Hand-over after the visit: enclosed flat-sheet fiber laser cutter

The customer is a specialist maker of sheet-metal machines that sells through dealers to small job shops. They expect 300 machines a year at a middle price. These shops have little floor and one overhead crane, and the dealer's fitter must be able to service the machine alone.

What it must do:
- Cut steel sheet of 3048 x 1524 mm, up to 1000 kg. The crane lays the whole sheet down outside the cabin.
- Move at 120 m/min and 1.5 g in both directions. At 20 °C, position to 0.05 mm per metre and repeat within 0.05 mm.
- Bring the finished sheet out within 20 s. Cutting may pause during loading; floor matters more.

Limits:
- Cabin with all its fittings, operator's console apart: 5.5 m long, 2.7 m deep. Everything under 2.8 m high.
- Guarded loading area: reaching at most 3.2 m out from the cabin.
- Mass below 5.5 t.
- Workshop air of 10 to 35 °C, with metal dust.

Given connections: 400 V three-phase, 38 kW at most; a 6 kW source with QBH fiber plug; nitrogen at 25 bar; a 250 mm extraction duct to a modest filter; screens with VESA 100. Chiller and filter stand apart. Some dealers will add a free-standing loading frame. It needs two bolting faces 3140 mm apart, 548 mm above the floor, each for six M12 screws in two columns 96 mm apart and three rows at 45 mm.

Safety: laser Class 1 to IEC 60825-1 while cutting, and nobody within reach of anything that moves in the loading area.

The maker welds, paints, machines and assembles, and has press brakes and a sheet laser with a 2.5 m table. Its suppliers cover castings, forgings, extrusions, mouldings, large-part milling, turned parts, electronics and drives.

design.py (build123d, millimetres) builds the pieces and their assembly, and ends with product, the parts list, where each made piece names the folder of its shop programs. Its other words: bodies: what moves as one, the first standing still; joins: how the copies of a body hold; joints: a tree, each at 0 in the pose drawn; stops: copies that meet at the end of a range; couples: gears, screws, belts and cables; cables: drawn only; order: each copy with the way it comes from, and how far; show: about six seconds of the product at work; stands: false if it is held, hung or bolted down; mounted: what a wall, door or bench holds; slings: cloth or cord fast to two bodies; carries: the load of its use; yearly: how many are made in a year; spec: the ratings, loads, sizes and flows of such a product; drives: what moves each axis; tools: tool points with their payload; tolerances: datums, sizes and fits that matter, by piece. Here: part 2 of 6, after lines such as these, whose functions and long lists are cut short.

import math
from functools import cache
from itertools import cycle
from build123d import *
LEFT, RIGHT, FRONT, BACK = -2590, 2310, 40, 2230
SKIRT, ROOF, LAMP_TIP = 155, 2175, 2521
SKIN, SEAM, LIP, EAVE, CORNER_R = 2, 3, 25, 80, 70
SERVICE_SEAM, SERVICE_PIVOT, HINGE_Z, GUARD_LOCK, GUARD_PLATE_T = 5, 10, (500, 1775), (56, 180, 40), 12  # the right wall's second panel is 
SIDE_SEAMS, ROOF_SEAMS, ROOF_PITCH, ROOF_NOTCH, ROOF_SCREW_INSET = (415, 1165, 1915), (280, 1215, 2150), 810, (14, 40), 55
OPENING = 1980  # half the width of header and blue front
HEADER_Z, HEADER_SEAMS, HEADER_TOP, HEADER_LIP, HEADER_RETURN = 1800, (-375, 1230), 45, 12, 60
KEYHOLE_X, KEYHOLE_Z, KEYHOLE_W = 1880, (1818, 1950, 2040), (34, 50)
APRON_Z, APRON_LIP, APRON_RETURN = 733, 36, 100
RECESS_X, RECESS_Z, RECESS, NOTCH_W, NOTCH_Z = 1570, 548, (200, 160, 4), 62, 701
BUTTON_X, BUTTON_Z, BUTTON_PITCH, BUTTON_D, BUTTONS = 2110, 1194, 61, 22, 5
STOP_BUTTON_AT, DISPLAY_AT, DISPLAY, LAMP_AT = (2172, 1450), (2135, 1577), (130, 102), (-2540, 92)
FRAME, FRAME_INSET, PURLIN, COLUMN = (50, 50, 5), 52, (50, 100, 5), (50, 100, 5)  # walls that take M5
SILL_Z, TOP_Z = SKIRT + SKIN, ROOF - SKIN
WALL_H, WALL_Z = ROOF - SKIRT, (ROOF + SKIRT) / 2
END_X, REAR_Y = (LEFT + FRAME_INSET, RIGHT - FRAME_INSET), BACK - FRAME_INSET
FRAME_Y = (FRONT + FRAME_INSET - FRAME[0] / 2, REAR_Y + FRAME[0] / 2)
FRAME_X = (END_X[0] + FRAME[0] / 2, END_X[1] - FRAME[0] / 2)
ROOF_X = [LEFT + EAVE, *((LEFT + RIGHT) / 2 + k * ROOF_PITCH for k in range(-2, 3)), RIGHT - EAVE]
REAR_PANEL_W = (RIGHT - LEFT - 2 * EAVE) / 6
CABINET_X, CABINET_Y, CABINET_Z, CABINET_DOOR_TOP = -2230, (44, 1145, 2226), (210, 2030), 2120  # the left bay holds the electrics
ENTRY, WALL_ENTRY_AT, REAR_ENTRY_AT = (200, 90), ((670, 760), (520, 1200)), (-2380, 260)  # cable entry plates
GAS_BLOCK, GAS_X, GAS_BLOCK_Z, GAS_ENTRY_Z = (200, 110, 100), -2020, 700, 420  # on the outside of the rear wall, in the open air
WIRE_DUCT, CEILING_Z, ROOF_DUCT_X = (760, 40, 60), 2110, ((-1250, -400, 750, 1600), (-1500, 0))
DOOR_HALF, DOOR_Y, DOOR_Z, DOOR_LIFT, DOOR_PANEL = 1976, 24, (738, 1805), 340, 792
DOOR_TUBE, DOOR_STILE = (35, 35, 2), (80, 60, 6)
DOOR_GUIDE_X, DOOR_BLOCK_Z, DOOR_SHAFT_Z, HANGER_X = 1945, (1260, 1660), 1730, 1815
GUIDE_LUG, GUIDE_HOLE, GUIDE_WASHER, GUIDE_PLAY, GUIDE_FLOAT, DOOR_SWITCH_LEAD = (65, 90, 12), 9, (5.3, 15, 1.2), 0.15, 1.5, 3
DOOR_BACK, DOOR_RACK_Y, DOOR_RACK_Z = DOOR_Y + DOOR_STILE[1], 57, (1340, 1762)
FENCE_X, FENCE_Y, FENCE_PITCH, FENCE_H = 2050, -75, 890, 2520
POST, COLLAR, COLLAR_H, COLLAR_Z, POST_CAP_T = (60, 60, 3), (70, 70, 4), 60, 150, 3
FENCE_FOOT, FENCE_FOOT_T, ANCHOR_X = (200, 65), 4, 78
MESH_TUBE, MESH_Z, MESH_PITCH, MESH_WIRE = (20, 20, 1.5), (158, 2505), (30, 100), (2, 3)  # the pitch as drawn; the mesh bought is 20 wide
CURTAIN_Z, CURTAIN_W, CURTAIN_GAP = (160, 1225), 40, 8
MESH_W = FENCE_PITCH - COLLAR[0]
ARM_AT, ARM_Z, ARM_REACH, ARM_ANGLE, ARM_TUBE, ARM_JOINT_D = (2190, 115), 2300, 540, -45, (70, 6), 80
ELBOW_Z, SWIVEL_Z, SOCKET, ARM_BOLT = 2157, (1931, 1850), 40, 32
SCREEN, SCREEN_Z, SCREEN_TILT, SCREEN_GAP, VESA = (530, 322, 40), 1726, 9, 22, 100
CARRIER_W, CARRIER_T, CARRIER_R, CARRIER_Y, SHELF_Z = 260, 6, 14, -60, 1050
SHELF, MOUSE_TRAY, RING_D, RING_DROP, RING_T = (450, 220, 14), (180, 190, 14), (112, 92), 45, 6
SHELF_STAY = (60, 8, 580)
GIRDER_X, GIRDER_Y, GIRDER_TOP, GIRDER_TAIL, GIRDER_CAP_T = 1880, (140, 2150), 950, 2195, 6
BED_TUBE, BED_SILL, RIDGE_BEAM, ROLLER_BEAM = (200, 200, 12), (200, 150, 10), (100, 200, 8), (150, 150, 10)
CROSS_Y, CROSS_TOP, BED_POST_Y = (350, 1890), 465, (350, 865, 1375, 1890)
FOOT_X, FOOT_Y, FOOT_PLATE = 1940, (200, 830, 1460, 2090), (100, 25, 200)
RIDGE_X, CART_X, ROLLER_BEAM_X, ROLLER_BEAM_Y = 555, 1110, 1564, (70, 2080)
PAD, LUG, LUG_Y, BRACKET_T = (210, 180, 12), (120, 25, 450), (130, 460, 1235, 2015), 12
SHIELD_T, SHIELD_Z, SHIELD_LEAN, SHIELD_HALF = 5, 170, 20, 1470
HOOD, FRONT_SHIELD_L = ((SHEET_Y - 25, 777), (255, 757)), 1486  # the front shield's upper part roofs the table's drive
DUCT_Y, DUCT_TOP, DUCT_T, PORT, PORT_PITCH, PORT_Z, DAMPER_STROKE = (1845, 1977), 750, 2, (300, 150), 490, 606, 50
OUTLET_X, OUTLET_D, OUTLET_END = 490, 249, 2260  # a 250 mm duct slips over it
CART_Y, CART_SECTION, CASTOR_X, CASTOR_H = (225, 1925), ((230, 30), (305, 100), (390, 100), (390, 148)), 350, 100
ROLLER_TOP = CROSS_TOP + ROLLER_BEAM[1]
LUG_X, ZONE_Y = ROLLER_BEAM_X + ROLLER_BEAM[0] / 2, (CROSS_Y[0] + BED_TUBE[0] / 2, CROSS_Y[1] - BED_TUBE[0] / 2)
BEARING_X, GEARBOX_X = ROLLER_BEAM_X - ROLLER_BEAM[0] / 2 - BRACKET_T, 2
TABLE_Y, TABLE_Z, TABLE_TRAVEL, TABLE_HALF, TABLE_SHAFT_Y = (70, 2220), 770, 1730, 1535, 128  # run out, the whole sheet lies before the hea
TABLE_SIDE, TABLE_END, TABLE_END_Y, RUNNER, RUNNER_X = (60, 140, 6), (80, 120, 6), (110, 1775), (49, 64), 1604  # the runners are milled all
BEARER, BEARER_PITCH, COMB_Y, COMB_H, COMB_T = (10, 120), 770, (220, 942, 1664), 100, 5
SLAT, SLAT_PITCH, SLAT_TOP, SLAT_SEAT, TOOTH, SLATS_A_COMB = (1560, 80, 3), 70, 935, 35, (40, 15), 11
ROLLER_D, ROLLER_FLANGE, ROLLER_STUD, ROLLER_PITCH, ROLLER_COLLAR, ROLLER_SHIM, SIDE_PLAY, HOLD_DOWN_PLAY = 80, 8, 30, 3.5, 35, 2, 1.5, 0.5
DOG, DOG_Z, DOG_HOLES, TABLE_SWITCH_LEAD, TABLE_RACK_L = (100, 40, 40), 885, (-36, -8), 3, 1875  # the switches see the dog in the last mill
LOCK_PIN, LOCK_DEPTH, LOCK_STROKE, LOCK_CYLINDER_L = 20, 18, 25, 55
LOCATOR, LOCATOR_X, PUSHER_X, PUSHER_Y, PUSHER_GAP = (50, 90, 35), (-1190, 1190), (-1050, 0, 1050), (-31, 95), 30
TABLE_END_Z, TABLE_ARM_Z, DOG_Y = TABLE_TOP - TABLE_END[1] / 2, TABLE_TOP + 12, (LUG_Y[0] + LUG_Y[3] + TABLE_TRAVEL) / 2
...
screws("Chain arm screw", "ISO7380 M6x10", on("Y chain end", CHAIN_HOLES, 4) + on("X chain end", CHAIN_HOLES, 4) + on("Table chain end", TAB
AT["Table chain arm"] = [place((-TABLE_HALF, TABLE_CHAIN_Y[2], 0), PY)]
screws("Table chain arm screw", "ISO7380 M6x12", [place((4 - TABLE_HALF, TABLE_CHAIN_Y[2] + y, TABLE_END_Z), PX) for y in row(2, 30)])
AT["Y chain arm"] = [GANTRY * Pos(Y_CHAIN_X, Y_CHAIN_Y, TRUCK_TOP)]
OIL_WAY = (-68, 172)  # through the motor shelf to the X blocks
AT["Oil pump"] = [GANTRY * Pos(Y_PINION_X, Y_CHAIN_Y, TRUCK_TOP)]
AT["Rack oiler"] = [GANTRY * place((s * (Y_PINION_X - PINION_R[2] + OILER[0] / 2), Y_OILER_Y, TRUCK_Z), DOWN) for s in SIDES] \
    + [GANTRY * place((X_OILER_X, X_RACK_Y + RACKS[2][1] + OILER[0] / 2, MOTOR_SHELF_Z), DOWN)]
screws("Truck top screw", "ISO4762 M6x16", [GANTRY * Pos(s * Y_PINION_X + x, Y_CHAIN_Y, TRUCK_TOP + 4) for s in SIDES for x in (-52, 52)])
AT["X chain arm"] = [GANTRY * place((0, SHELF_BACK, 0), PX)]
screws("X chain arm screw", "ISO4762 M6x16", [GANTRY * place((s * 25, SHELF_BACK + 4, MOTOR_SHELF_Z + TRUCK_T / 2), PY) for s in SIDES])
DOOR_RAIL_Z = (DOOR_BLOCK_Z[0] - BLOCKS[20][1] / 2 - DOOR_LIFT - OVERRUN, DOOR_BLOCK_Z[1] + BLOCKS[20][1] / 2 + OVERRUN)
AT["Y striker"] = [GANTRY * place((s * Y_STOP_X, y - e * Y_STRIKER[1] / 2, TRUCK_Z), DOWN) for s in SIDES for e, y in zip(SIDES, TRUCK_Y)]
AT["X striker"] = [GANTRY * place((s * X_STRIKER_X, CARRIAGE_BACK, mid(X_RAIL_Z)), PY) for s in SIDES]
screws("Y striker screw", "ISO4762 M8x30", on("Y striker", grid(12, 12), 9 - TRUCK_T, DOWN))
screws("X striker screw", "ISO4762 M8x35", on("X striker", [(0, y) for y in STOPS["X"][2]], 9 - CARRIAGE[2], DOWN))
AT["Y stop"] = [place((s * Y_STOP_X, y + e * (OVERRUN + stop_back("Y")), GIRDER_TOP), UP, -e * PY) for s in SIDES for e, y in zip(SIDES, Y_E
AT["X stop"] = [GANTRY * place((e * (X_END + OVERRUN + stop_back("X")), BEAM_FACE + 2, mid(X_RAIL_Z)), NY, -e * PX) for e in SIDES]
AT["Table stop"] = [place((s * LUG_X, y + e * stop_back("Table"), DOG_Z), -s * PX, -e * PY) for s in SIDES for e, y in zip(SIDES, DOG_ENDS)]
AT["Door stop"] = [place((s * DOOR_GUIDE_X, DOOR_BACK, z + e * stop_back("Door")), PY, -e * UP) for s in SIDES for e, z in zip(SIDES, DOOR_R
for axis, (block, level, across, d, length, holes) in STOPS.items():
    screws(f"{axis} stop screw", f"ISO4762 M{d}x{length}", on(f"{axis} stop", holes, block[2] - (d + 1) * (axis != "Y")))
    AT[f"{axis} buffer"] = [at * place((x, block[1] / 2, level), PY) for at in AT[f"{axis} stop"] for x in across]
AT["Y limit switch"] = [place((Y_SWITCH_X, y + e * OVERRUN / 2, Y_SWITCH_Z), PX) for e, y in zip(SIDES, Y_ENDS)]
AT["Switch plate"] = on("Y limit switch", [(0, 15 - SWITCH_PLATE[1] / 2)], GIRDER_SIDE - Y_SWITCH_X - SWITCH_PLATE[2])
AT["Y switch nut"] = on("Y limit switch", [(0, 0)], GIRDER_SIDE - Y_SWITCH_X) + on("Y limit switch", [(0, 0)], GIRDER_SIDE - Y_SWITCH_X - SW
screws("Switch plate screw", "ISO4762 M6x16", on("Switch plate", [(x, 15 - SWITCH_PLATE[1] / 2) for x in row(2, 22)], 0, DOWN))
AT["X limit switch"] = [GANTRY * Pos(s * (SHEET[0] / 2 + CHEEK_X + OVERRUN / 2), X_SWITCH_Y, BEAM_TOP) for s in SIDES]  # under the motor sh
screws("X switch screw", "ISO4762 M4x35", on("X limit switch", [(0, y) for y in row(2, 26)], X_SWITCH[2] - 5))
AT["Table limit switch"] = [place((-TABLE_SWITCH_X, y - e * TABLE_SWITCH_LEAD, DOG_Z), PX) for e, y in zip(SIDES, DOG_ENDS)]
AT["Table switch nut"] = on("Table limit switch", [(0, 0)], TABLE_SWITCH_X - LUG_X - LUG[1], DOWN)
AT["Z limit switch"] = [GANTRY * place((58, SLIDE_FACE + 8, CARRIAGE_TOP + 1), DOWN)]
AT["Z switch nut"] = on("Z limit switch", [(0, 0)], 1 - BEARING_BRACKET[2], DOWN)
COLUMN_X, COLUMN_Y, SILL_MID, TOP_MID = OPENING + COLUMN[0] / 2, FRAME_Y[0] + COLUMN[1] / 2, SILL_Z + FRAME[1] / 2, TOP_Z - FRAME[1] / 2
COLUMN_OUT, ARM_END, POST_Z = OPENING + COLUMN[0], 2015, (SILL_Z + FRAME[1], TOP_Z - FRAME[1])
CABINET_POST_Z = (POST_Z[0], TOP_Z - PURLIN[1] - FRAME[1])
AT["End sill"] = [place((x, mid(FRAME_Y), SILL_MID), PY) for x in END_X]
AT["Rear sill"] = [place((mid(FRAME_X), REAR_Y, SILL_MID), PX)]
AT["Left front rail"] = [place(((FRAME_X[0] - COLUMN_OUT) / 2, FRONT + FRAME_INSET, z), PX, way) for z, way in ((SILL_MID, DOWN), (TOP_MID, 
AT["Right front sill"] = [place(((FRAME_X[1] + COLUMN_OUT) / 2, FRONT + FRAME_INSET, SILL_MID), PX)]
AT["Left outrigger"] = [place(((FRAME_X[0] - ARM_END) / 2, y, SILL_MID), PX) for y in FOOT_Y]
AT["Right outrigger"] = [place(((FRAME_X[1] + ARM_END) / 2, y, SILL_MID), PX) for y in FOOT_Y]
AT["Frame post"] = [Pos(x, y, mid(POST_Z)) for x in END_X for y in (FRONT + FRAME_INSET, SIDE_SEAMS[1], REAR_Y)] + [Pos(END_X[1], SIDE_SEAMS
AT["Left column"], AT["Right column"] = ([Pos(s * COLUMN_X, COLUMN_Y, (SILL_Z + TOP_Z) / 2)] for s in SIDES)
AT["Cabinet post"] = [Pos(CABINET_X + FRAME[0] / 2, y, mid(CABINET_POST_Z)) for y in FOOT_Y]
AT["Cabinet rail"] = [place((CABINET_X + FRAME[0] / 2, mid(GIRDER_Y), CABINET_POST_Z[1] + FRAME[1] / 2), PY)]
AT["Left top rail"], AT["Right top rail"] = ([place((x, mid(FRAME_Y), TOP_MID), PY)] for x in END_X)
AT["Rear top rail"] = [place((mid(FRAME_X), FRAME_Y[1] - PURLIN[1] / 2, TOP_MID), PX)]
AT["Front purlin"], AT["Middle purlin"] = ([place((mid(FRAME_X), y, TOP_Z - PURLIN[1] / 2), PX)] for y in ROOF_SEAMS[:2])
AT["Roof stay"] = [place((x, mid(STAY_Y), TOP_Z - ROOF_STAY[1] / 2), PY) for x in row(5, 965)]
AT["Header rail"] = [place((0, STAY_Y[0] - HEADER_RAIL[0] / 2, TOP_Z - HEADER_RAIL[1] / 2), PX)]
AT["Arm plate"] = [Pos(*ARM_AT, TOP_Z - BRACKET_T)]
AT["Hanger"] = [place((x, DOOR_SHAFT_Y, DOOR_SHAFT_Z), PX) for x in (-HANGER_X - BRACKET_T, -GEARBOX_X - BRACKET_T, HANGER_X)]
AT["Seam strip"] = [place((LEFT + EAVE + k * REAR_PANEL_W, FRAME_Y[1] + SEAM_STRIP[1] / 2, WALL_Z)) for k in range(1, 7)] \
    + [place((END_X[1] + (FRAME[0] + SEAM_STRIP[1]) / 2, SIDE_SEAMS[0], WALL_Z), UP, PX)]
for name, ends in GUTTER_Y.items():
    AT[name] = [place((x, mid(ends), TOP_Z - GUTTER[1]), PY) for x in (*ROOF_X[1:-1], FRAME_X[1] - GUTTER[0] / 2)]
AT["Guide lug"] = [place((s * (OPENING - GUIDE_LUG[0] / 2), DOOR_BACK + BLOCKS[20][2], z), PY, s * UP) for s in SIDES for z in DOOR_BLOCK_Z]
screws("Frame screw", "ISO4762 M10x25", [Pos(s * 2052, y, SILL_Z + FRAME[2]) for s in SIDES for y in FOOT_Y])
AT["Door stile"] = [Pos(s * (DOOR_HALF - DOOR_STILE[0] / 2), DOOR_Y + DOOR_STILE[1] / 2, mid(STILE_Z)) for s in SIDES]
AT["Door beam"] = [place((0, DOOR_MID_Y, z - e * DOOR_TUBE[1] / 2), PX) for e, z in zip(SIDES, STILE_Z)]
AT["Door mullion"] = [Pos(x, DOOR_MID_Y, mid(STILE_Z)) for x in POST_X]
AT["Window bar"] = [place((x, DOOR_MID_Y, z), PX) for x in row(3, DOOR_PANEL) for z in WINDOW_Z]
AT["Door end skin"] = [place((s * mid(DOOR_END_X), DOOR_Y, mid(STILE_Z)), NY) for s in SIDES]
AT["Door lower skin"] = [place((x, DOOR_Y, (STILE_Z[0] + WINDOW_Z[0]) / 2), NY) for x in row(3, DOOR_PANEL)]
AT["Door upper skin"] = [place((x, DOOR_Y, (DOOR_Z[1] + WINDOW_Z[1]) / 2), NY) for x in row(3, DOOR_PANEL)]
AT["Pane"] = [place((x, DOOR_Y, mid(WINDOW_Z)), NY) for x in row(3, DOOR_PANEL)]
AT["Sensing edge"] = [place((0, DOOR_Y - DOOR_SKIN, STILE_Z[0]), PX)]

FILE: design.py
guide("Door", 20, span(DOOR_RAIL_Z), [place((s * DOOR_GUIDE_X, DOOR_BACK, mid(DOOR_RAIL_Z)), PY, PX) for s in SIDES],
      [place((s * DOOR_GUIDE_X, DOOR_BACK, z), PY, PX) for s in SIDES for z in DOOR_BLOCK_Z])
block_screws("Door", 20, 20, GUIDE_LUG[2] + GUIDE_WASHER[2])
AT["Door block washer"] = on("Door block screw", [(0, 0)], -GUIDE_WASHER[2])
AT["Door block"], AT["Floating block"] = AT["Door block"][:2], AT["Door block"][2:]  # the left guide locates the door, the right one floats sideways
rack("Door rack", 3, span(DOOR_RACK_Z), [place((s * DOOR_RACK_X, DOOR_RACK_Y, mid(DOOR_RACK_Z)), -s * PX, PY) for s in SIDES])
AT["Rack nut"] = on("Door rack", [(x, RACKS[3][2]) for x in stations(span(DOOR_RACK_Z), RACK_PITCH)])
# The switches see the leading edge of the door's upper stop block, in the last millimetres of each stroke.
DOOR_SWITCH_Z = [DOOR_RAIL_Z[1] + stop_back("Door") + lift + e * (STOPS["Door"][0][1] / 2 - DOOR_SWITCH_LEAD) for e, lift in zip(SIDES, (0, DOOR_LIFT))]
AT["Door switch"] = [place((-OPENING, DOOR_BACK + 16, z), PX) for z in DOOR_SWITCH_Z]
screws("Door switch screw", "ISO4762 M4x10", on("Door switch", [(0, -22), (0, 22)], 3))

# ---- Walls and roof: each panel's z points into the machine
SIDE_W, CORNER_W = span(SIDE_SEAMS) - SEAM, BACK - SIDE_SEAMS[2] - SEAM / 2
SIDE_Y, REAR_X = [mid(SIDE_SEAMS), mid(SIDE_SEAMS[1:])], [mid((LEFT, RIGHT)) + x for x in row(6, REAR_PANEL_W)]
AT["Side panel"], AT["Service door"] = ([place((RIGHT, y, WALL_Z), NX)] for y in SIDE_Y)
SERVICE_HINGE_Y, POST_SIDE = SIDE_SEAMS[1] + SERVICE_SEAM / 2 + SERVICE_PIVOT, FRAME[1] / 2 - SERVICE_SEAM / 2 - SERVICE_PIVOT
AT["Service hinge"] = AT["Service hinge leaf"] = [Pos(RIGHT - SERVICE_PIVOT, SERVICE_HINGE_Y, z) for z in HINGE_Z]
screws("Service hinge screw", "ISO4762 M5x12", [place((END_X[1], SERVICE_HINGE_Y + POST_SIDE + 5, z + dz), PY) for z in HINGE_Z for dz in row(2, 36)])
AT["Guard lock"] = AT["Guard plate"] = [place((RIGHT - SKIN - GUARD_PLATE_T, SIDE_SEAMS[2] - FRAME[1] / 2, WALL_Z), NY)]
screws("Guard lock screw", "ISO4762 M5x40", on("Guard lock", [(END_X[1] - RIGHT + SKIN + GUARD_PLATE_T, y) for y in row(2, 150)], GUARD_LOCK[2] - 6))
AT["Switch panel"], AT["Corner panel"] = ([place((x, BACK - CORNER_W / 2, WALL_Z), -s * PX, -s * UP)] for s, x in zip(SIDES, (LEFT, RIGHT)))
AT["Service panel"], AT["Outlet panel"] = ([place((REAR_X[k], BACK, WALL_Z), NY)] for k in (0, 3))
AT["Rear panel"] = [place((REAR_X[k], BACK, WALL_Z), NY) for k in (1, 2, 4, 5)]
for side, s, x in zip(("Left", "Right"), SIDES, (LEFT, RIGHT)):
    AT[f"{side} pillar"] = [Pos(x, FRONT, SILL_Z)]
    AT[f"{side} pillar cap"], AT[f"{side} pillar foot"] = [Pos(x, FRONT, TOP_Z)], [Pos(x, FRONT, SKIRT)]
AT["Cabinet eave"] = [place((LEFT, SIDE_SEAMS[1], ROOF), NY)]
AT["Cabinet door"] = [place((LEFT, y, (SKIRT + CABINET_DOOR_TOP) / 2), PX, -s * UP) for s, y in zip(SIDES, SIDE_Y)]
HINGE_Y, HINGE_X = (SIDE_SEAMS[0], SIDE_SEAMS[2]), LEFT - 9
AT["Hinge pin leaf"] = AT["Hinge eye leaf"] = [place((HINGE_X, y, z), -s * UP, -s * PY) for s, y in zip(SIDES, HINGE_Y) for z in HINGE_Z]
LATCH_X, TONGUE_T = SIDE_W / 2 - 48, 5
LATCH_DEPTH = FRAME_INSET + FRAME[0] / 2 + 0.2
AT["Latch"] = AT["Latch spindle"] = on("Cabinet door", [(LATCH_X, 0)])
AT["Latch nut"], AT["Latch tongue"] = on("Latch", [(0, 0)], SKIN), on("Latch", [(0, 0)], LATCH_DEPTH)
screws("Latch screw", "ISO7380 M6x12", on("Latch tongue", [(0, 0)], TONGUE_T))
HINGE_HOLES = [(28, -24), (28, 24)]
screws("Fixed leaf screw", "TAPPING 4.8x13", [at * place((5, -y, z), NX) for at in AT["Hinge pin leaf"] for y, z in HINGE_HOLES])
screws("Door leaf screw", "TAPPING 4.8x13", [at * place((5, y, z), NX) for at in AT["Hinge eye leaf"] for y, z in HINGE_HOLES])
WALL_SCREWS = [(END_X[1], SIDE_Y[0] + e * 280) for e in SIDES] + [(x, y) for x in END_X for y in (2000, 2120, 200, 370)] \
    + [(x + e * 300, REAR_Y) for x in REAR_X for e in SIDES] + [(-2300, FRONT + FRAME_INSET), (2080, FRONT + FRAME_INSET)]
screws("Eave screw", "ISO7380 M5x10", [Pos(x, y, ROOF) for x, y in WALL_SCREWS + [(END_X[0], SIDE_SEAMS[1] + y) for y in row(4, 440)]])
screws("Skirt screw", "ISO7380 M5x10", [place((x, y, SKIRT), DOWN) for x, y in WALL_SCREWS])
ROOF_L, ROOF_Y = span(ROOF_SEAMS) - SEAM, [mid(ROOF_SEAMS), mid(ROOF_SEAMS[1:])]
AT["Roof panel"] = [place((mid(ROOF_X[k:]), y, ROOF), DOWN) for k in range(1, 5) for y in ROOF_Y]
AT["Roof end panel"] = [place((mid(ROOF_X[k:]), y, ROOF), DOWN) for k in (0, 5) for y in ROOF_Y]
STRIP_Y = (HEADER_TOP + SEAM / 2, ROOF_SEAMS[0] - SEAM / 2)
AT["Roof strip"] = [Pos(s * (OPENING + SEAM) / 2, mid(STRIP_Y), TOP_Z) for s in SIDES]
screws("Roof screw", "ISO7380 M5x10", on("Roof panel", grid(ROOF_PITCH / 2 - ROOF_SCREW_INSET, ROOF_L / 2 - 11), 0, DOWN)
       + on("Roof end panel", grid(span(ROOF_X) / 2 - ROOF_SCREW_INSET, ROOF_L / 2 - 11), 0, DOWN)
       + on("Roof strip", [(x, y - mid(STRIP_Y)) for x in row(3, 800) for y in (HEADER_TOP + 13, ROOF_SEAMS[0] - 12)], SKIN))
HEADER_X = (-OPENING - SEAM, *HEADER_SEAMS, OPENING + SEAM)
for k, piece in enumerate(("Left header", "Middle header", "Right header")):
    AT[piece] = [place((mid(HEADER_X[k:]), 0, (HEADER_Z + ROOF) / 2), PY)]
screws("Header screw", "ISO7380 M5x10", [Pos(mid(HEADER_X[k:]) + x, HEADER_TOP - 12, ROOF) for k in range(3) for x in row(3, span(HEADER_X[k:]) / 2 - 80)])
AT["Header strip"] = [place((x, SKIN, TOP_Z), PX) for x in HEADER_SEAMS]
AT["Keyhole window"] = [place((s * KEYHOLE_X, SKIN, mid(KEYHOLE_Z[::2])), PY) for s in SIDES]
AT["Left apron"], AT["Right apron"] = ([place((s * OPENING / 2, 0, (SKIRT + APRON_Z) / 2), PY)] for s in SIDES)
AT["Recess collar"] = [place((s * RECESS_X, SKIN, RECESS_Z), PY) for s in SIDES]
AT["Apron stay"] = [place((GEARBOX_X + BRACKET_T, SKIN, 375), PX)]
screws("Apron screw", "ISO7380 M5x12", [place((s * (OPENING - SKIN), 86, z), -s * PX) for s in SIDES for z in (260, 420, 660)] + on("Apron stay", [(85, -25), (85, 25)], 3))

# ---- Controls, lamp, lights and cameras
AT["Push button"] = [place((BUTTON_X, FRONT, BUTTON_Z + k * BUTTON_PITCH), NY) for k in range(BUTTONS)]
AT["Stop button"] = [place((STOP_BUTTON_AT[0], FRONT, STOP_BUTTON_AT[1]), NY)]
AT["Display"] = [place((DISPLAY_AT[0], FRONT, DISPLAY_AT[1]), NY)]

AT["Button nut"] = [at * place((0, 0, -SKIN), DOWN) for at in AT["Push button"] + AT["Stop button"] + AT["Display"]]
AT["Signal lamp"] = AT["Lamp stalk"] = [Pos(*LAMP_AT, ROOF)]
LAMP_CABLE_Y = LAMP_AT[1] + 60
AT["Grommet"] = [place((FRAME_X[0], LAMP_CABLE_Y, TOP_MID), PX)]
AT["Work light"] = [place((s * 900, ROOF_SEAMS[1], TOP_Z - PURLIN[1]), DOWN) for s in SIDES]
AT["Camera"] = [place((-2060, ROOF_SEAMS[0], TOP_Z - PURLIN[1]), DOWN), place((2120, REAR_Y - 25, TOP_Z - FRAME[1]), DOWN) * Rot(0, 0, 180)]
AT["Roof duct"] = [place((x, y - s * PURLIN[0] / 2, CEILING_Z), -s * PY) for s, y, xs in zip(SIDES, ROOF_SEAMS, ROOF_DUCT_X) for x in xs]
DUCT_HOLES = [(s * (WIRE_DUCT[0] / 2 + 9), 0) for s in SIDES]
screws("Ceiling screw", "ISO7380 M5x10", on("Work light", [(-430, 0), (430, 0)], 3) + on("Camera", [(-45, 0), (45, 0)], 3) + on("Roof duct", DUCT_HOLES, 2))

# ---- Electrics
PLATE_X = CABINET_X - SKIN
AT["Drive plate"], AT["Mains plate"] = ([place((CABINET_X, mid(CABINET_Y[k:]), mid(CABINET_Z)), NX)] for k in (0, 1))
CABINET_STRIP_Z = (CABINET_Z[1] + 2, TOP_Z - 3)
AT["Cabinet strip"] = [place((CABINET_X, mid(CABINET_Y[::2]), mid(CABINET_STRIP_Z)), NX)]
screws("Plate screw", "ISO7380 M5x10", [place((PLATE_X, y, z), NX) for y in FOOT_Y for z in (260, 680, 1490, 1980)]
       + [place((PLATE_X, mid(GIRDER_Y) + y, CABINET_POST_Z[1] + FRAME[1] / 2), NX) for y in row(4, 600)])
for name, (_, _, (y, z), _, _) in DEVICES.items():
    AT[name] = [place((PLATE_X, y, z), NX)]
AT["Wire duct"] = [place((PLATE_X, y, z), NX) for y in (700, 1600) for z in (1560, 1930)]
AT["Wall entry"] = [place((PLATE_X, *at), NX) for at in WALL_ENTRY_AT]
AT["Rear entry"] = [place((REAR_ENTRY_AT[0], BACK, REAR_ENTRY_AT[1]), PY)]
AT["Gas valves"], AT["Gas entry"] = ([place((GAS_X, BACK, z), PY)] for z in (GAS_BLOCK_Z, GAS_ENTRY_Z))
ENTRY_HOLES = [(s * (ENTRY[0] / 2 + 12), 0) for s in SIDES]
screws("Device screw", "TAPPING 4.8x13", [p for name, (_, size, *_) in DEVICES.items() for p in on(name, [(0, s * (size[1] / 2 + 9)) for s in SIDES], 2)]
       + on("Wire duct", DUCT_HOLES, 2) + on("Wall entry", ENTRY_HOLES, 4))
screws("Rear entry screw", "TAPPING 4.8x13", on("Rear entry", ENTRY_HOLES, 4) + on("Gas entry", ENTRY_HOLES, 4) + on("Gas valves", [(0, s * (GAS_BLOCK[1] / 2 + 9)) for s in SIDES], 2))
AT["Valve board"] = [place((PLATE_X - STANDOFF, *BOARD_AT), NX)]
AT["Standoff"] = on("Valve board", grid(*BOARD_HOLES), -STANDOFF - SKIN)
screws("Board screw", "ISO7380 M3x6", on("Valve board", grid(*BOARD_HOLES), BOARD[2]))
SOURCE_Z, FLOOR_X = POST_Z[0] + SKIN, (FRAME_X[0] + 2, PLATE_X)
AT["Cabinet floor"] = [Pos(mid(FLOOR_X), mid(FRAME_Y), POST_Z[0])]
AT["Laser source"] = [Pos(SOURCE_X, mid(GIRDER_Y), SOURCE_Z)]
SOURCE_FEET = grid(SOURCE[0] / 2 + 15, FOOT_Y[2] - mid(GIRDER_Y))
screws("Source screw", "ISO4762 M5x12", on("Laser source", SOURCE_FEET, 4))
screws("Floor screw", "ISO7380 M5x10", [Pos(SOURCE_X + s * SOURCE_FEET[0][0], y, SOURCE_Z) for s in SIDES for y in FOOT_Y[::3]])
AT["Fiber grommet"] = [place((PLATE_X, FIBER_Y, Y_TRAY_Z + SKIN + CHAIN[1] / 2), NX)]
HANDLE_REACH = PLATE_X - LEFT - DEVICES["Isolator"][1][2] + 12
AT["Isolator handle"] = on("Isolator", [(0, 50)], PLATE_X - LEFT)
AT["Handle nut"] = on("Isolator handle", [(0, 0)], -SKIN, DOWN)
# Earth studs on the bed, the table, the enclosure's frame, the lifting door, the two cabinet doors and the service door.
AT["Earth stud"] = [place((-GIRDER_X - BED_TUBE[0] / 2, BED_POST_Y[0], 400), NX), place((-1300, TABLE_END_Y[1] + TABLE_END[0] / 2, TABLE_END_Z), PY),
                    place((FRAME_X[0], SIDE_SEAMS[1], 900), PX), place((-1700, DOOR_Y + DOOR_TUBE[0], DOOR_Z[1] - DOOR_TUBE[1] / 2), PY), *on("Cabinet door", [(-300, 0)], SKIN),
                    *on("Service door", [(280, 780)], SKIN)]

# ---- Console
ARM = Pos(*ARM_AT, 0) * Rot(0, 0, ARM_ANGLE)
DROP = Pos((ARM * Pos(ARM_REACH, 0, 0)).position)
ARM_TUBE_X, DROP_TUBE_Z = (70, ARM_REACH - 70), (SWIVEL_Z[0] - SOCKET, ELBOW_Z + SOCKET)
AT["Arm base"], AT["Arm head"] = [Pos(*ARM_AT, ROOF)], [ARM * Pos(0, 0, ROOF)]
screws("Arm base screw", "ISO4762 M8x25", on("Arm base", grid(ARM_BOLT, ARM_BOLT), -SKIN - BRACKET_T, DOWN))
AT["Arm tube"] = [ARM * place((mid(ARM_TUBE_X), 0, ARM_Z), PX)]
AT["Elbow"] = [ARM * Pos(ARM_REACH, 0, ARM_Z)]
AT["Drop tube"] = [ARM * Pos(ARM_REACH, 0, mid(DROP_TUBE_Z))]
AT["Swivel socket"], AT["Swivel flange"] = [ARM * Pos(ARM_REACH, 0, SWIVEL_Z[1])], [DROP * Pos(0, 0, SWIVEL_Z[1])]
ARM_SCREW_X, DROP_SCREW_Z = (ARM_TUBE_X[0] + SOCKET / 2, ARM_TUBE_X[1] - SOCKET / 2), (DROP_TUBE_Z[0] + SOCKET / 2, DROP_TUBE_Z[1] - SOCKET / 2)
ARM_SOCKETS = [ARM * place((x, 0, ARM_Z), PX) for x in ARM_SCREW_X] + [ARM * Pos(ARM_REACH, 0, z) for z in DROP_SCREW_Z]
screws("Arm screw", "ISO7380 M8x12", [at * Rot(0, 0, turn) * place((0, ARM_JOINT_D / 2, 0), PY) for at in ARM_SOCKETS for turn in (0, 120, 240)])
SWIVEL_SWING, SWIVEL_COLLAR = 45, (64, 28, 39)  # degrees each way; the collar's diameter, foot and top
screws("Swivel stop screw", "ISO7380 M8x12", [AT["Swivel socket"][0] * place((0, ARM_JOINT_D / 2, mid(SWIVEL_COLLAR[1:])), PY)])
AT["Carrier"] = [DROP * place((0, 0, 0), PX)]
screws("Carrier screw", "ISO4762 M6x16", on("Swivel flange", grid(22, 22), -CARRIER_T, DOWN))
KNEE_Z, LEAN = SCREEN_Z - SCREEN[1] / 2 - SCREEN_GAP / 2 - 3, math.radians(SCREEN_TILT)
LEAN_L = SCREEN[1] + 20
NECK_Y, NECK_Z = CARRIER_Y - LEAN_L * math.sin(LEAN), KNEE_Z - LEAN_L * math.cos(LEAN)
AT["Screen"] = [DROP * place((0, CARRIER_Y, SCREEN_Z), NY), DROP * Pos(0, CARRIER_Y, KNEE_Z) * Rot(-SCREEN_TILT, 0, 0) * place((0, 0, -SCREEN[1] / 2 - SCREEN_GAP / 2 - 3), NY)]
screws("Screen screw", "ISO7380 M4x12", on("Screen", grid(VESA / 2, VESA / 2), -CARRIER_T, DOWN))
SHELF_Y = NECK_Y - CARRIER_R - 2 - SHELF[1] / 2
AT["Shelf"] = [DROP * Pos(-15, SHELF_Y, SHELF_Z)]
AT["Mouse tray"] = on("Shelf", [((SHELF[0] + MOUSE_TRAY[0]) / 2, -10)], -CARRIER_T)
AT["Shelf stay"] = [AT["Shelf"][0] * place(((SHELF_STAY[2] - SHELF[0]) / 2, 10, -CARRIER_T - SHELF_STAY[1] / 2), PX)]
AT["Ring web"] = [AT["Shelf"][0] * place((-SHELF[0] / 2, 0, SHELF[2] - RING_DROP / 2), NX)]
AT["Remote ring"] = [AT["Shelf"][0] * Pos(-SHELF[0] / 2 - RING_T, 0, SHELF[2] - z) for z in (RING_T, RING_DROP)]
AT["Keyboard"], AT["Mouse"] = on("Shelf", [(0, 15)], SKIN), on("Mouse tray", [(10, 0)], SKIN)

# ---- Fence: each post's x points out of the bay; all collars have their screw on the right
POSTS = [Pos(s * FENCE_X, FENCE_Y - k * FENCE_PITCH, 0) * Rot(0, 0, 90 - 90 * s) for s in SIDES for k in range(4)]
PANELS = [Pos(s * FENCE_X, FENCE_Y - (k + 0.5) * FENCE_PITCH, 0) * Rot(0, 0, 90 - 90 * s) for s in SIDES for k in range(3)]
FENCE_POST_Z, COLLAR_MID = (2 * FENCE_FOOT_T, FENCE_H - POST_CAP_T), (COLLAR_Z + COLLAR_H / 2, FENCE_H - POST_CAP_T - COLLAR_H / 2)
AT["Fence foot"] = POSTS
AT["Fence post"] = [at * Pos(0, 0, mid(FENCE_POST_Z)) for at in POSTS]
AT["Post cap"] = [at * Pos(0, 0, FENCE_POST_Z[1]) for at in POSTS]
AT["Post collar"] = [Pos(at.position) * Pos((POST[0] - COLLAR[0]) / 2 + COLLAR[2], 0, z) * Rot(turn, 0, 0) for at in POSTS for z, turn in zip(COLLAR_MID, (0, 180))]
screws("Collar screw", "ISO7380 M6x16", [at * place((COLLAR[0] / 2, 0, -10), PX) for at in AT["Post collar"]])
AT["Collar nut"] = on("Collar screw", [(0, 0)], -COLLAR[2])
AT["Floor anchor"] = on("Fence foot", [(-ANCHOR_X, 0), (ANCHOR_X, 0)], FENCE_FOOT_T)
AT["Mesh stile"] = [at * Pos(0, e * (MESH_W - MESH_TUBE[0]) / 2, mid(MESH_Z)) * Rot(0, 0, 90 - 90 * e) for at in PANELS for e in SIDES]
AT["Mesh rail"] = [at * place((0, 0, z - e * MESH_TUBE[1] / 2), PY) for at in PANELS for e, z in zip(SIDES, MESH_Z)]
AT["Mesh"] = [at * place((MESH_TUBE[0] / 2, 0, mid(MESH_Z)), PX) for at in PANELS]
screws("Mesh panel screw", "ISO7380 M4x6", [at * place((0, e * (MESH_W / 2 - MESH_TUBE[2]), z), -e * PY) for at in PANELS for e in SIDES for z in (COLLAR_MID[0] + 16, COLLAR_MID[1] - 16)])
AT["Light curtain"] = [POSTS[k] * place((-POST[0] / 2, 0, mid(CURTAIN_Z)), NX) for k in (3, 7)]
CURTAIN_HOLES = [(0, s * (span(CURTAIN_Z) / 2 - 110)) for s in SIDES]
AT["Curtain nut"] = on("Light curtain", CURTAIN_HOLES)
screws("Curtain screw", "ISO4762 M5x55", on("Light curtain", CURTAIN_HOLES, CURTAIN_GAP + CURTAIN_W - 6))


# ================================================================ Sketches and features that the pieces share
CUT, BASE, HANG = Mode.SUBTRACT, (Align.CENTER, Align.CENTER, Align.MIN), (Align.CENTER, Align.CENTER, Align.MAX)


def tube_section(width, height, wall):
    with BuildSketch() as section:
        RectangleRounded(width, height, 2 * wall)
        RectangleRounded(width - 2 * wall, height - 2 * wall, wall, mode=CUT)
    return section.sketch


def pipe_section(d, wall):
    with BuildSketch() as section:
        Circle(d / 2)
        Circle(d / 2 - wall, mode=CUT)
    return section.sketch


def oblong(x, y, radius=0):
    """A rectangle between two pairs of coordinates."""
    with BuildSketch() as face:
        with Locations((mid(x), mid(y))):
            Rectangle(abs(span(x)), abs(span(y)))
        if radius:
            fillet(face.vertices(), radius)
    return face.sketch


def centred(width, height, radius=0):
    return oblong((-width / 2, width / 2), (-height / 2, height / 2), radius)


def outline(points, radii=()):
    """A face through these corners, each rounded by its radius."""
    turn = sum(a[0] * b[1] - a[1] * b[0] for a, b in zip(points, [*points[1:], points[0]]))
    with BuildSketch() as face:
        Polygon(*(points if turn > 0 else points[::-1]), align=None)
        for point, radius in zip(points, radii):
            if radius:
                fillet(face.vertices().sort_by_distance((*point, 0))[0], radius)
    return face.sketch


def folded(points, t, inside=None):
    """The section of a sheet that lies on the left of this line, bent to one thickness or to the given inside radii."""
    corners = [Vector(p) for p in points]
    ways = [(b - a).normalized() for a, b in zip(corners, corners[1:])]
    turns = list(zip([ways[0], *ways], [*ways, ways[-1]]))
    far = [c + UP.cross(a + b) * (t / (1 + a.dot(b))) for c, (a, b) in zip(corners, turns)]
    bends = [(r, a.cross(b).Z > 0) for r, (a, b) in zip(inside or [t] * len(points), turns[1:-1])]
    near_radii, far_radii = ([0, *(r + t * (left == side) for r, left in bends), 0] for side in (True, False))
    return outline([*points, *((p.X, p.Y) for p in far[::-1])], near_radii + far_radii[::-1])


def prism(section, start, end, plane=Plane.XY, mode=Mode.ADD):
    extrude(plane.offset(start) * section, amount=end - start, dir=plane.z_dir, mode=mode)


def length_of(section, length):
    prism(section, -length / 2, length / 2)


def box(x, y, z, radius=0, mode=Mode.ADD):
    prism(oblong(x, y, radius), *z, mode=mode)


def rounds(d, z, points=((0, 0),), plane=Plane.XY, mode=Mode.ADD):
    """Cylinders from z[0] to z[1] at these points of a plane."""
    with Locations(*(Location(plane) * Pos(x, y, z[0]) for x, y in points)):
        Cylinder(d / 2, span(z), align=BASE, mode=mode)


def bores(d, z, points=((0, 0),), plane=Plane.XY):
    rounds(d, z, points, plane, CUT)


def turned(profile, mode=Mode.ADD):
    revolve(Plane.XZ * outline(profile), Axis.Z, mode=mode)


def tray(width, height, sides, ends, t=SKIN):
    """A panel with flanges at its sides (-x, +x) and ends (-y, +y); the ends' flanges close the corners."""
    # the small reliefs that are left in the corners are welded shut and ground
    a, b, relief = width / 2, height / 2, 2 * t + 1
    for half, reach, own, other, plane, way in ((a, b, sides, ends, Plane.XZ, -1), (b, a, ends, sides, Plane.YZ, 1)):
        line = [(-half, own[0])] * bool(own[0]) + [(-half, 0), (half, 0)] + [(half, own[1])] * bool(own[1])
        if any(own):
            prism(folded(line, t), *sorted((way * (-reach + relief * bool(other[0])), way * (reach - relief * bool(other[1])))), plane)
    for e, depth in zip(SIDES, ends):
        if depth and any(sides):
            box((-a, a), sorted((e * b, e * (b - t))), (relief + t, depth))


def meeting(part, piece, screw):
    """The places of those screws that pass through any copy of a piece, in the piece's own coordinates."""
    bounds, found = part.part.bounding_box(), {}
    for at in AT[piece]:
        for spot in (at.inverse() * s for s in AT[screw]):
            way = Plane(spot).z_dir
            along = (spot.position - way * (k + 0.5) for k in range(int(SCREWS[screw][3]) if screw in SCREWS else 20))
            if any(all(lo < v < hi for lo, v, hi in zip(bounds.min, p, bounds.max)) for p in along):
                found[tuple(round(v, 2) + 0 for v in (*spot.position, *way))] = spot
    return list(found.values())


def drilled(spots, d, above, below):
    if spots:
        with Locations(*(spot * Pos(0, 0, above) for spot in spots)):
            Cylinder(d / 2, above + below, align=HANG, mode=CUT)


def clearance_holes(part, piece, *names, sunk=False):
    for screw in names:
        _, standard, d, length = SCREWS[screw]
        spots = meeting(part, piece, screw)
        drilled(spots, CLEARANCE[d], 0, length)
        if sunk:
            drilled(spots, HEADS[standard][d][0] + 1, d + 1, 0)


def tapped_holes(part, piece, *names, past=6):
    """Through holes at the thread's size; a tapping screw gets its pilot."""
    for screw in names:
        _, standard, d, length = SCREWS[screw]
        drilled(meeting(part, piece, screw), 3.8 if standard == "TAPPING" else d, 0, length + past)


def rivet_holes(part, piece, nut, d):
    drilled(meeting(part, piece, nut), RIVET_NUTS[d][0], 0, RIVET_NUTS[d][1])


def blind_holes(part, piece, *names):
    """Tapped two pitches past the screw's tip, and drilled two more."""
    for screw in names:
        _, _, d, length = SCREWS[screw]
        spots, pilot = meeting(part, piece, screw), round(d - PITCH[d] + 0.01, 1)
        drilled(spots, d, 0, length + 2 * PITCH[d])
        drilled(spots, pilot, 0, length + 4 * PITCH[d])


def stud_holes(part, piece, name, d, depth):
    """Blind threads for the studs of a bought part."""
    spots = meeting(part, piece, name)
    drilled(spots, d, 0, depth + 2 * PITCH[d])
    drilled(spots, round(d - PITCH[d] + 0.01, 1), 0, depth + 4 * PITCH[d])


def lead_in(part, d, z):
    """Chamfers the mouth of the bore of this diameter at this height."""
    chamfer([e for e in part.edges().filter_by(GeomType.CIRCLE) if abs(2 * e.radius - d) < 0.01 and abs(e.center().Z - z) < 0.01], 0.5)


def local(piece, point):
    """A point of the machine as (x, y) in the first copy of a piece."""
    return tuple((AT[piece][0].inverse() * Pos(point)).position)[:2]


# ================================================================ Bed: a weldment of tube and plate, stress relieved at 600 C before its seats are machined
def make_foot_plate():
    with BuildPart() as p:
        length_of(centred(*FOOT_PLATE[:2]), FOOT_PLATE[2])
        bores(24, (-20, 20), [(0, FOOT_X - GIRDER_X - FOOT_PLATE[2] / 2)], Plane.XZ)
        tapped_holes(p, "Foot plate", "Frame screw")
    return p.part


def make_bed_sill():
    with BuildPart() as p:
        length_of(tube_section(*BED_SILL), span(GIRDER_Y))
        bores(25, (0, BED_SILL[1]), [(GIRDER_X - FOOT_X, y - mid(GIRDER_Y)) for y in FOOT_Y], Plane.XZ)
    return p.part


def make_bed_post():
    with BuildPart() as p:
        length_of(tube_section(*BED_TUBE), span(BED_POST_Z))
        tapped_holes(p, "Bed post", "Y tray screw", "Table tray screw")
    return p.part


def make_girder():
    with BuildPart() as p:
        length_of(tube_section(*BED_TUBE), GIRDER_TAIL - GIRDER_Y[0])
        tapped_holes(p, "Girder", "Y stop screw", "Switch plate screw")
    return p.part


def make_girder_cap():
    with BuildPart() as p:
        prism(centred(BED_TUBE[0] - 10, BED_TUBE[1] - 10, 20), 0, GIRDER_CAP_T)
        bores(12, (0, GIRDER_CAP_T), [(0, -60)])  # vent for welding and stress relief
        tapped_holes(p, "Girder cap", "Girder bellows screw")
    return p.part


def make_cross_beam():
    with BuildPart() as p:
        length_of(tube_section(*BED_TUBE), 2 * GIRDER_X - BED_TUBE[0])
        tapped_holes(p, "Cross beam", "Shield screw", "Duct back screw", "Duct front screw")
    return p.part


def make_ridge_beam():
    with BuildPart() as p:
        length_of(tube_section(*RIDGE_BEAM), span(ZONE_Y))
    return p.part


def make_roller_beam():
    with BuildPart() as p:
        length_of(tube_section(*ROLLER_BEAM), span(ROLLER_BEAM_Y))
        tapped_holes(p, "Roller beam", "Shield screw")
    return p.part


def make_rail_pad():
    """Seen in the recess of the blue front; the optional outer rail frame bolts to it."""
    with BuildPart() as p:
        prism(centred(*PAD[:2]), 0, PAD[2])
        with GridLocations(96, 45, 2, 3):
            Hole(12 / 2)
    return p.part


def make_roller_lug():
    with BuildPart() as p:
        prism(centred(*LUG[:2]), 0, LUG[2])
        drilled(meeting(p, "Roller lug", "Roller nut"), ROLLER_COLLAR, 0, LUG[1])
        drilled(meeting(p, "Roller lug", "Lock pin"), LOCK_PIN, 0, LUG[1])  # guides the pin
        drilled(meeting(p, "Roller lug", "Table switch nut"), 8, 0, LUG[1])  # M8x1
        clearance_holes(p, "Roller lug", "Lock cylinder screw")
        tapped_holes(p, "Roller lug", "Table stop screw", past=LUG[1])
    return p.part


def shaft_slot(turn):
    """The cross shaft drops into its brackets from one side."""
    with BuildSketch() as slot:
        Circle(SHAFT_D / 2 + 3)
        Rectangle(100, SHAFT_D + 6, rotation=turn, align=(Align.MIN, Align.CENTER))
    prism(slot.sketch, 0, BRACKET_T, mode=CUT)


def make_bearing_bracket():
    with BuildPart() as p:
        prism(outline([(-36, -195), (70, -195), (70, 35), (-70, 35), (-70, -45), (-36, -55)], [8] * 6), 0, BRACKET_T)
        shaft_slot(90)
        tapped_holes(p, "Bearing bracket", "Table bearing screw")
    return p.part


def make_gearbox_bracket():
    root = CROSS_Y[0] - BED_TUBE[0] / 2 - TABLE_SHAFT_Y
    with BuildPart() as p:
        prism(outline([(-55, -400), (root, -400), (root, -100), (62, 55), (-55, 55)], [8, 0, 8, 8, 8]), 0, BRACKET_T)
        shaft_slot(90)
        clearance_holes(p, "Gearbox bracket", "Table gearmotor screw")
        tapped_holes(p, "Gearbox bracket", "Apron screw")
    return p.part


def seat_section(width, height, shoulder):
    """A seat with a shoulder this far from its middle."""
    a, b = width / 2, height / 2
    return outline([(-a, -b), (a, -b), (a, b + SHOULDER_H), (shoulder, b + SHOULDER_H), (shoulder, b), (-a, b)])


def make_rail_seat():
    with BuildPart() as p:
        length_of(seat_section(*Y_SEAT, RAILS[30][0] / 2), Y_SEAT_L)
        tapped_holes(p, "Rail seat", "Y rail screw", past=Y_SEAT[1])
    return p.part


def make_rack_seat():
    with BuildPart() as p:
        length_of(seat_section(*Y_RACK_SEAT, RACK_BACK), Y_RACK_L)
        blind_holes(p, "Rack seat", "Y rack screw")
    return p.part


# ================================================================ Heat shields (S355, a manganese steel), fume duct and scrap carts
def make_ridge_shield():
    """Hangs over the ridge beam by its own weight."""
    lean, corner = math.radians(SHIELD_LEAN), 2 * RIDGE_BEAM[2]
    apex = CROSS_TOP - corner + ((RIDGE_BEAM[0] / 2 - corner) * math.cos(lean) + corner) / math.sin(lean)
    half = (apex - SHIELD_Z) * math.tan(lean)
    with BuildPart() as p:
        length_of(folded([(-half, SHIELD_Z), (0, apex), (half, SHIELD_Z)], SHIELD_T, [2 * SHIELD_T]), span(ZONE_Y) - 10)
    return p.part


def make_side_shield():
    with BuildPart() as p:
        length_of(folded([(-95, SHIELD_Z - ROLLER_TOP), (-80, 0), (30, 0)], SHIELD_T, [2 * SHIELD_T]), span(ZONE_Y) - 10)
        clearance_holes(p, "Side shield", "Shield screw")
    return p.part


def make_front_shield():
    """Begins before the sheet's front edge, so that beam and slag slide back into the carts and miss the table's drive."""
    hood = [(y - CROSS_Y[0], z - CROSS_TOP) for y, z in HOOD]
    with BuildPart() as p:
        length_of(folded([*hood, (-15, 0), (95, 0)], SHIELD_T, [2 * SHIELD_T] * 2), FRONT_SHIELD_L)
        clearance_holes(p, "Front shield", "Shield screw")
    return p.part


def duct_back(piece):
    y, top = DUCT_Y[1], DUCT_TOP - DUCT_T
    with BuildPart() as p:
        length_of(folded([(y - 40, CROSS_TOP), (y, CROSS_TOP), (y, top), (y + 33, top)], DUCT_T), SHIELD_HALF)
        bores(14, (y - 5, y + 5), [(PORT_Z, z) for z in row(3, PORT_PITCH)], Plane.YZ)
        clearance_holes(p, piece, "Duct back screw", "Damper cylinder screw")
        tapped_holes(p, piece, "Duct top screw", "Outlet screw")
        if piece == "Outlet duct back":
            bores(OUTLET_D - 3, (y - 5, y + 5), [(PORT_Z, OUTLET_X - SHIELD_HALF / 2)], Plane.YZ)
    return p.part


def make_duct_back():
    return duct_back("Duct back")


def make_outlet_duct_back():
    return duct_back("Outlet duct back")


def make_duct_front():
    y = DUCT_Y[0] + DUCT_T
    with BuildPart() as p:
        length_of(folded([(y - 39, CROSS_TOP), (y, CROSS_TOP), (y, DUCT_TOP), (DUCT_Y[1] + 33, DUCT_TOP)], DUCT_T), SHIELD_HALF)
        with BuildSketch(Plane.YZ.offset(y)):
            with Locations(*((PORT_Z, z) for z in row(3, PORT_PITCH))):
                RectangleRounded(PORT[1], PORT[0], 20)
        extrude(amount=-DUCT_T, mode=CUT)
        clearance_holes(p, "Duct front", "Duct front screw", "Duct top screw")
    return p.part


def make_duct_end():
    with BuildPart() as p:
        prism(oblong(DUCT_Y, (CROSS_TOP + 1, DUCT_TOP), 2), 0, DUCT_T)
    return p.part


def make_damper():
    with BuildPart() as p:
        prism(centred(PORT[0] + 30, PORT[1] + 30, 20), 0, 3)
        prism(centred(8.4, 8.4), 0, 3, mode=CUT)  # on the square of the rod
    return p.part


def make_outlet_flange():
    with BuildPart() as p:
        prism(centred(OUTLET_D + 70, OUTLET_D + 20, 10), 0, DUCT_T)
        Hole(OUTLET_D / 2 - 3)
        clearance_holes(p, "Outlet flange", "Outlet screw")
    return p.part


def make_outlet():
    """Takes a 250 mm spiral duct to the filter."""
    with BuildPart() as p:
        prism(pipe_section(OUTLET_D, DUCT_T), DUCT_T, OUTLET_END - DUCT_Y[1])
    return p.part


CART_LINE = [(-x, z) for x, z in CART_SECTION[::-1]] + list(CART_SECTION)


def make_cart_tray():
    with BuildPart() as p:
        length_of(folded(CART_LINE, SKIN), span(CART_Y))
    return p.part


def make_cart_end():
    with BuildPart() as p:
        prism(outline(CART_LINE, [3] * 8), 0, 3)
    return p.part


CART_HANDLE = (300, 60, 12, 24)  # width, reach, rod, bend radius


def make_cart_handle():
    width, reach, d, radius = CART_HANDLE
    with BuildPart() as p:
        with BuildLine():
            FilletPolyline((-width / 2, 0), (-width / 2, -reach), (width / 2, -reach), (width / 2, 0), radius=radius)
        with BuildSketch(Plane.XZ):
            with Locations((-width / 2, 0)):
                Circle(d / 2)
        sweep()
    return p.part


# ================================================================ Table: a welded drawer with loose slats
def make_table_side():
    with BuildPart() as p:
        length_of(tube_section(*TABLE_SIDE), span(TABLE_Y))
        tapped_holes(p, "Table side", "Dog screw", "Locating screw", "Table chain arm screw")
    return p.part


def make_runner():
    with BuildPart() as p:
        length_of(centred(*RUNNER), span(TABLE_Y))
        blind_holes(p, "Runner", "Table rack screw")
        bores(LOCK_PIN, (-RUNNER[0], RUNNER[0]), [(0, LUG_Y[2] - mid(TABLE_Y))], Plane.YZ)
    return p.part


def make_table_front():
    with BuildPart() as p:
        length_of(tube_section(*TABLE_END), 2 * TABLE_HALF)
        tapped_holes(p, "Table front", "Locating screw")
    return p.part


def make_table_back():
    with BuildPart() as p:
        length_of(tube_section(*TABLE_END), 2 * TABLE_HALF)
        tapped_holes(p, "Table back", "Pusher screw")
    return p.part


def make_bearer():
    with BuildPart() as p:
        length_of(centred(*BEARER), span(TABLE_END_Y) - TABLE_END[0])
    return p.part


def make_comb():
    half = (BEARER_PITCH - BEARER[0]) / 2
    with BuildPart() as p:
        with BuildSketch():
            Rectangle(2 * half, COMB_H, align=(Align.CENTER, Align.MAX))
            with GridLocations(SLAT_PITCH, 0, SLATS_A_COMB, 1):
                Rectangle(SLAT[2] + 0.6, 2 * SLAT_SEAT, mode=CUT)
        extrude(amount=COMB_T)
    return p.part


def make_slat():
    length, height, t = SLAT
    pitch, depth = TOOTH
    teeth = [(x + dx, height - drop) for x in row(round(length / pitch), pitch) for dx, drop in ((-pitch / 2, depth), (-1, 0), (1, 0))]
    with BuildPart() as p:
        prism(outline([(-length / 2, 0), *teeth, (length / 2, height - depth), (length / 2, 0)]), 0, t)
    return p.part


def make_dog():
    with BuildPart() as p:
        prism(centred(*DOG[:2], 3), 0, DOG[2])
        clearance_holes(p, "Dog", "Dog screw", sunk=True)
    return p.part


def make_locating_block():
    with BuildPart() as p:
        prism(centred(*LOCATOR[:2], 4), 0, LOCATOR[2])
        clearance_holes(p, "Locating block", "Locating screw", sunk=True)
    return p.part


def make_side_locating_block():
    with BuildPart() as p:
        prism(centred(60, LOCATOR[0], 4), 0, LOCATOR[2])
        clearance_holes(p, "Side locating block", "Locating screw", sunk=True)
    return p.part


def cross_shaft(name, half):
    with BuildPart() as p:
        Cylinder(SHAFT_D / 2, 2 * half)
        pins = [(AT[f"{name} shaft"][0].inverse() * pin).position.Z for pin in AT[f"{name} pin"]]
        bores(8, (-SHAFT_D, SHAFT_D), [(0, z) for z in pins], Plane.XZ)
    return p.part


def make_table_shaft():
    return cross_shaft("Table", TABLE_RACK_X - 2)


def make_door_shaft():
    return cross_shaft("Door", DOOR_RACK_X - 2)


def stop_block(axis, milled=True):
    (width, depth, height), level, across, d, _, holes = STOPS[axis]
    with BuildPart() as p:
        prism(centred(width, depth, 3 * milled), 0, height)
        bores(CLEARANCE[d], (0, height), holes)
        if milled:
            bores(HEADS["ISO4762"][d][0] + 1, (height - d - 1, height), holes)
        bores(BUFFERS[axis][2], (-depth, depth), [(x, level) for x in across], Plane.XZ)
    return p.part


def make_y_stop():
    return stop_block("Y", milled=False)


def make_x_stop():
    return stop_block("X")


def make_table_stop():
    return stop_block("Table")


def make_door_stop():
    return stop_block("Door")


def striker(axis, size):
    """Meets the buffers, so that the guide blocks never do."""
    with BuildPart() as p:
        prism(centred(*size[:2]), 0, size[2])
        blind_holes(p, f"{axis} striker", f"{axis} striker screw")
    return p.part


def make_y_striker():
    return striker("Y", Y_STRIKER)


def make_x_striker():
    return striker("X", X_STRIKER)


def make_switch_plate():
    with BuildPart() as p:
        prism(centred(*SWITCH_PLATE[:2], 4), 0, SWITCH_PLATE[2])
        bores(8.5, (0, SWITCH_PLATE[2]), [local("Switch plate", AT["Y limit switch"][0].position)])
        clearance_holes(p, "Switch plate", "Switch plate screw")
    return p.part


# ================================================================ Gantry
@cache
def make_right_truck():
    """The end carriage, between two guide blocks and the beam."""
    with BuildPart() as p:
        prism(centred(span(TRUCK_X), span(TRUCK_Y), 4), 0, TRUCK_T)
        bores(80, (0, TRUCK_T), [(Y_PINION_X - mid(TRUCK_X), BEAM_Y - mid(TRUCK_Y))])
        lead_in(p, 80, TRUCK_T)
        clearance_holes(p, "Right truck", "Y block screw", "Y striker screw", sunk=True)
        stud_holes(p, "Right truck", "Rack oiler", 6, 10)
        tapped_holes(p, "Right truck", "Beam screw", "Mesh screw", past=10)
        blind_holes(p, "Right truck", "Truck top screw", "Truck bellows screw")
        dowels = [local("Right truck", at.position) for at in AT["Beam dowel"][2:]]
        bores(DOWEL[0], (TRUCK_T - DOWEL_DEPTH, TRUCK_T), dowels)  # drilled and reamed through the beam's foot at assembly; blind, so that the dowels can't shake out
    return p.part


def make_left_truck():
    with BuildPart() as p:
        add(mirror(make_right_truck(), Plane.YZ, mode=Mode.PRIVATE))
    return p.part


def beam_section(stock=0):
    """A box with two diagonal webs, two foot flanges, and lands with shoulders for the rails and the rack; stock lies on the lands and shoulders."""
    half, top, toe, flange = BEAM[0] / 2, BEAM[1], BEAM[0] / 2 + BEAM_FLANGE[0], BEAM_FLANGE[1]
    wall, rack, rail, land, pad = 2 - half, X_RACK_Y - BEAM_Y, RAILS[25][0] / 2 - stock, -half - stock, top + BEAM_RACK_PAD + stock
    ledge, rib = -half - BEAM_SHOULDER_H, top + BEAM_RACK_PAD + BEAM_SHOULDER_H
    lands = [(x, z - TRUCK_TOP + dz) for z in X_RAIL_Z[::-1] for x, dz in ((wall, 25), (land, 25), (land, -rail), (ledge, -rail), (ledge, -25), (wall, -25))]
    shell = [(-toe, -BEAM_STOCK), (toe, -BEAM_STOCK), (toe, flange), (half, flange), (half, top), (rack + 20, top), (rack + 20, pad), (rack + stock, pad), (rack + stock, rib),
             (rack - 6, rib), (rack - 6, top), (wall, top), *lands, (wall, flange), (-toe, flange)]
    with BuildSketch() as section:
        add(outline(shell))
        with Locations((rack, top + BEAM_RACK_PAD), *((-half, z - TRUCK_TOP - RAILS[25][0] / 2) for z in X_RAIL_Z)):
            Rectangle(BEAM_RELIEF, BEAM_RELIEF, mode=CUT)  # the root of each shoulder is relieved
        for void in ([(-55, 12), (52, 12), (-55, 101)], [(-55, 119), (52, 206), (-55, 200)], [(-48, 110), (63, 19), (63, 199)]):
            add(outline(void, [5] * 3), mode=CUT)
    return section.sketch


def make_beam():
    # straightened to 0.3; then feet, seats, shoulders and their holes are cut from one zero on the portal mill, at 20 C
    with BuildPart() as p:
        length_of(beam_section(), 2 * BEAM_HALF)
        for s in SIDES:
            box((-BEAM[0], BEAM[0]), (-BEAM_STOCK, 0), sorted((s * BEAM_FOOT_X, s * BEAM_HALF)), mode=CUT)
        clearance_holes(p, "Beam", "Beam screw")
        drilled([AT["Beam"][0].inverse() * at for at in AT["Beam dowel"]], DOWEL[0], 40, 0)
        blind_holes(p, "Beam", "X rail screw", "X rack screw", "X switch screw", "X stop screw", "Beam end screw")
        tapped_holes(p, "Beam", "X tray screw")
    return p.part


def make_beam_end_plate():
    with BuildPart() as p:
        prism(oblong((130, BEAM_FACE + BEAM[0]), (TRUCK_TOP + 4, 1350), 6), 0, CHEEK_T)
        clearance_holes(p, "Beam end plate", "Beam end screw")
        tapped_holes(p, "Beam end plate", "X bellows screw")
    return p.part

def make_reducer_plate():
    """Slides on its slots to set the pinion's mesh."""
    width, length, t = REDUCER_PLATE
    with BuildPart() as p:
        with BuildSketch():
            RectangleRounded(width, length, 8)
            Circle(REDUCER_PILOT / 2 + 0.02, mode=CUT)
            with Locations(*grid(*MESH_SLOT)):
                SlotOverall(15, CLEARANCE[8], mode=CUT)
        extrude(amount=t)
        lead_in(p, REDUCER_PILOT + 0.04, t)
        clearance_holes(p, "Reducer plate", "Reducer screw", sunk=True)
    return p.part


def make_carriage():
    width, height, t = CARRIAGE
    with BuildPart() as p:
        prism(centred(width, height, 3), 0, t)
        prism(centred(CHANNEL[0], height), t - CHANNEL[1], t, mode=CUT)
        clearance_holes(p, "Carriage", "X block screw", "Motor shelf screw", "X striker screw", sunk=True)
        blind_holes(p, "Carriage", "Z rail screw", "Screw bracket screw", "Z stop screw", "Cheek screw")
    return p.part


def make_motor_shelf():
    with BuildPart() as p:
        prism(centred(CARRIAGE[0], SHELF_BACK - CARRIAGE_BACK, 3), 0, TRUCK_T)
        bores(80, (0, TRUCK_T), [local("Motor shelf", AT["X pinion"][0].position)])
        lead_in(p, 80, TRUCK_T)
        bores(CLEARANCE[6], (0, TRUCK_T), [local("Motor shelf", (GANTRY * Pos(*OIL_WAY, 0)).position)])
        tapped_holes(p, "Motor shelf", "Mesh screw", past=10)
        blind_holes(p, "Motor shelf", "Motor shelf screw", "X chain arm screw")
        stud_holes(p, "Motor shelf", "Rack oiler", 6, 10)
    return p.part


def make_slide():
    with BuildPart() as p:
        prism(centred(*SLIDE[:2], 8), 0, SLIDE[2])
        clearance_holes(p, "Slide", "Z block screw", "Nut housing screw", sunk=True)
        tapped_holes(p, "Slide", "Head screw", "Amplifier screw", "Earth screw", past=10)
    return p.part


def make_nut_housing():
    width, depth, height = NUT_HOUSING
    with BuildPart() as p:
        box((-width / 2, width / 2), (SLIDE_BACK - SCREW_Y, SLIDE_BACK - SCREW_Y + depth), (0, height), 3)
        Hole(28.04 / 2)
        lead_in(p, 28.04, 0)
        blind_holes(p, "Nut housing", "Ball nut screw", "Nut housing screw")
    return p.part


def make_screw_bracket():
    """Seats the ball screw's pair of angular-contact bearings, 28 H7."""
    width, depth, t = BEARING_BRACKET
    with BuildPart() as p:
        box((-width / 2, width / 2), (CARRIAGE_BACK - SCREW_Y - depth, CARRIAGE_BACK - SCREW_Y), (0, t), 6)
        Hole(23 / 2)
        bores(28, (t - 13, t))
        lead_in(p, 28, t)
        clearance_holes(p, "Screw bracket", "Screw bracket screw")
        blind_holes(p, "Screw bracket", "Z motor screw")
        bores(8, (0, t), [local("Screw bracket", AT["Z limit switch"][0].position)])
    return p.part


# Bores of the lantern from the motor's end, as (diameter, down to this height): motor pilot, coupling room, shoulder on the bearing.
LANTERN_BORES = ((SERVOS["Z"][1] + 0.04, LANTERN[1] - 4), (44, 8), (23, 0))
LANTERN_SEAT = (28.04, 3 - LANTERN_GAP)
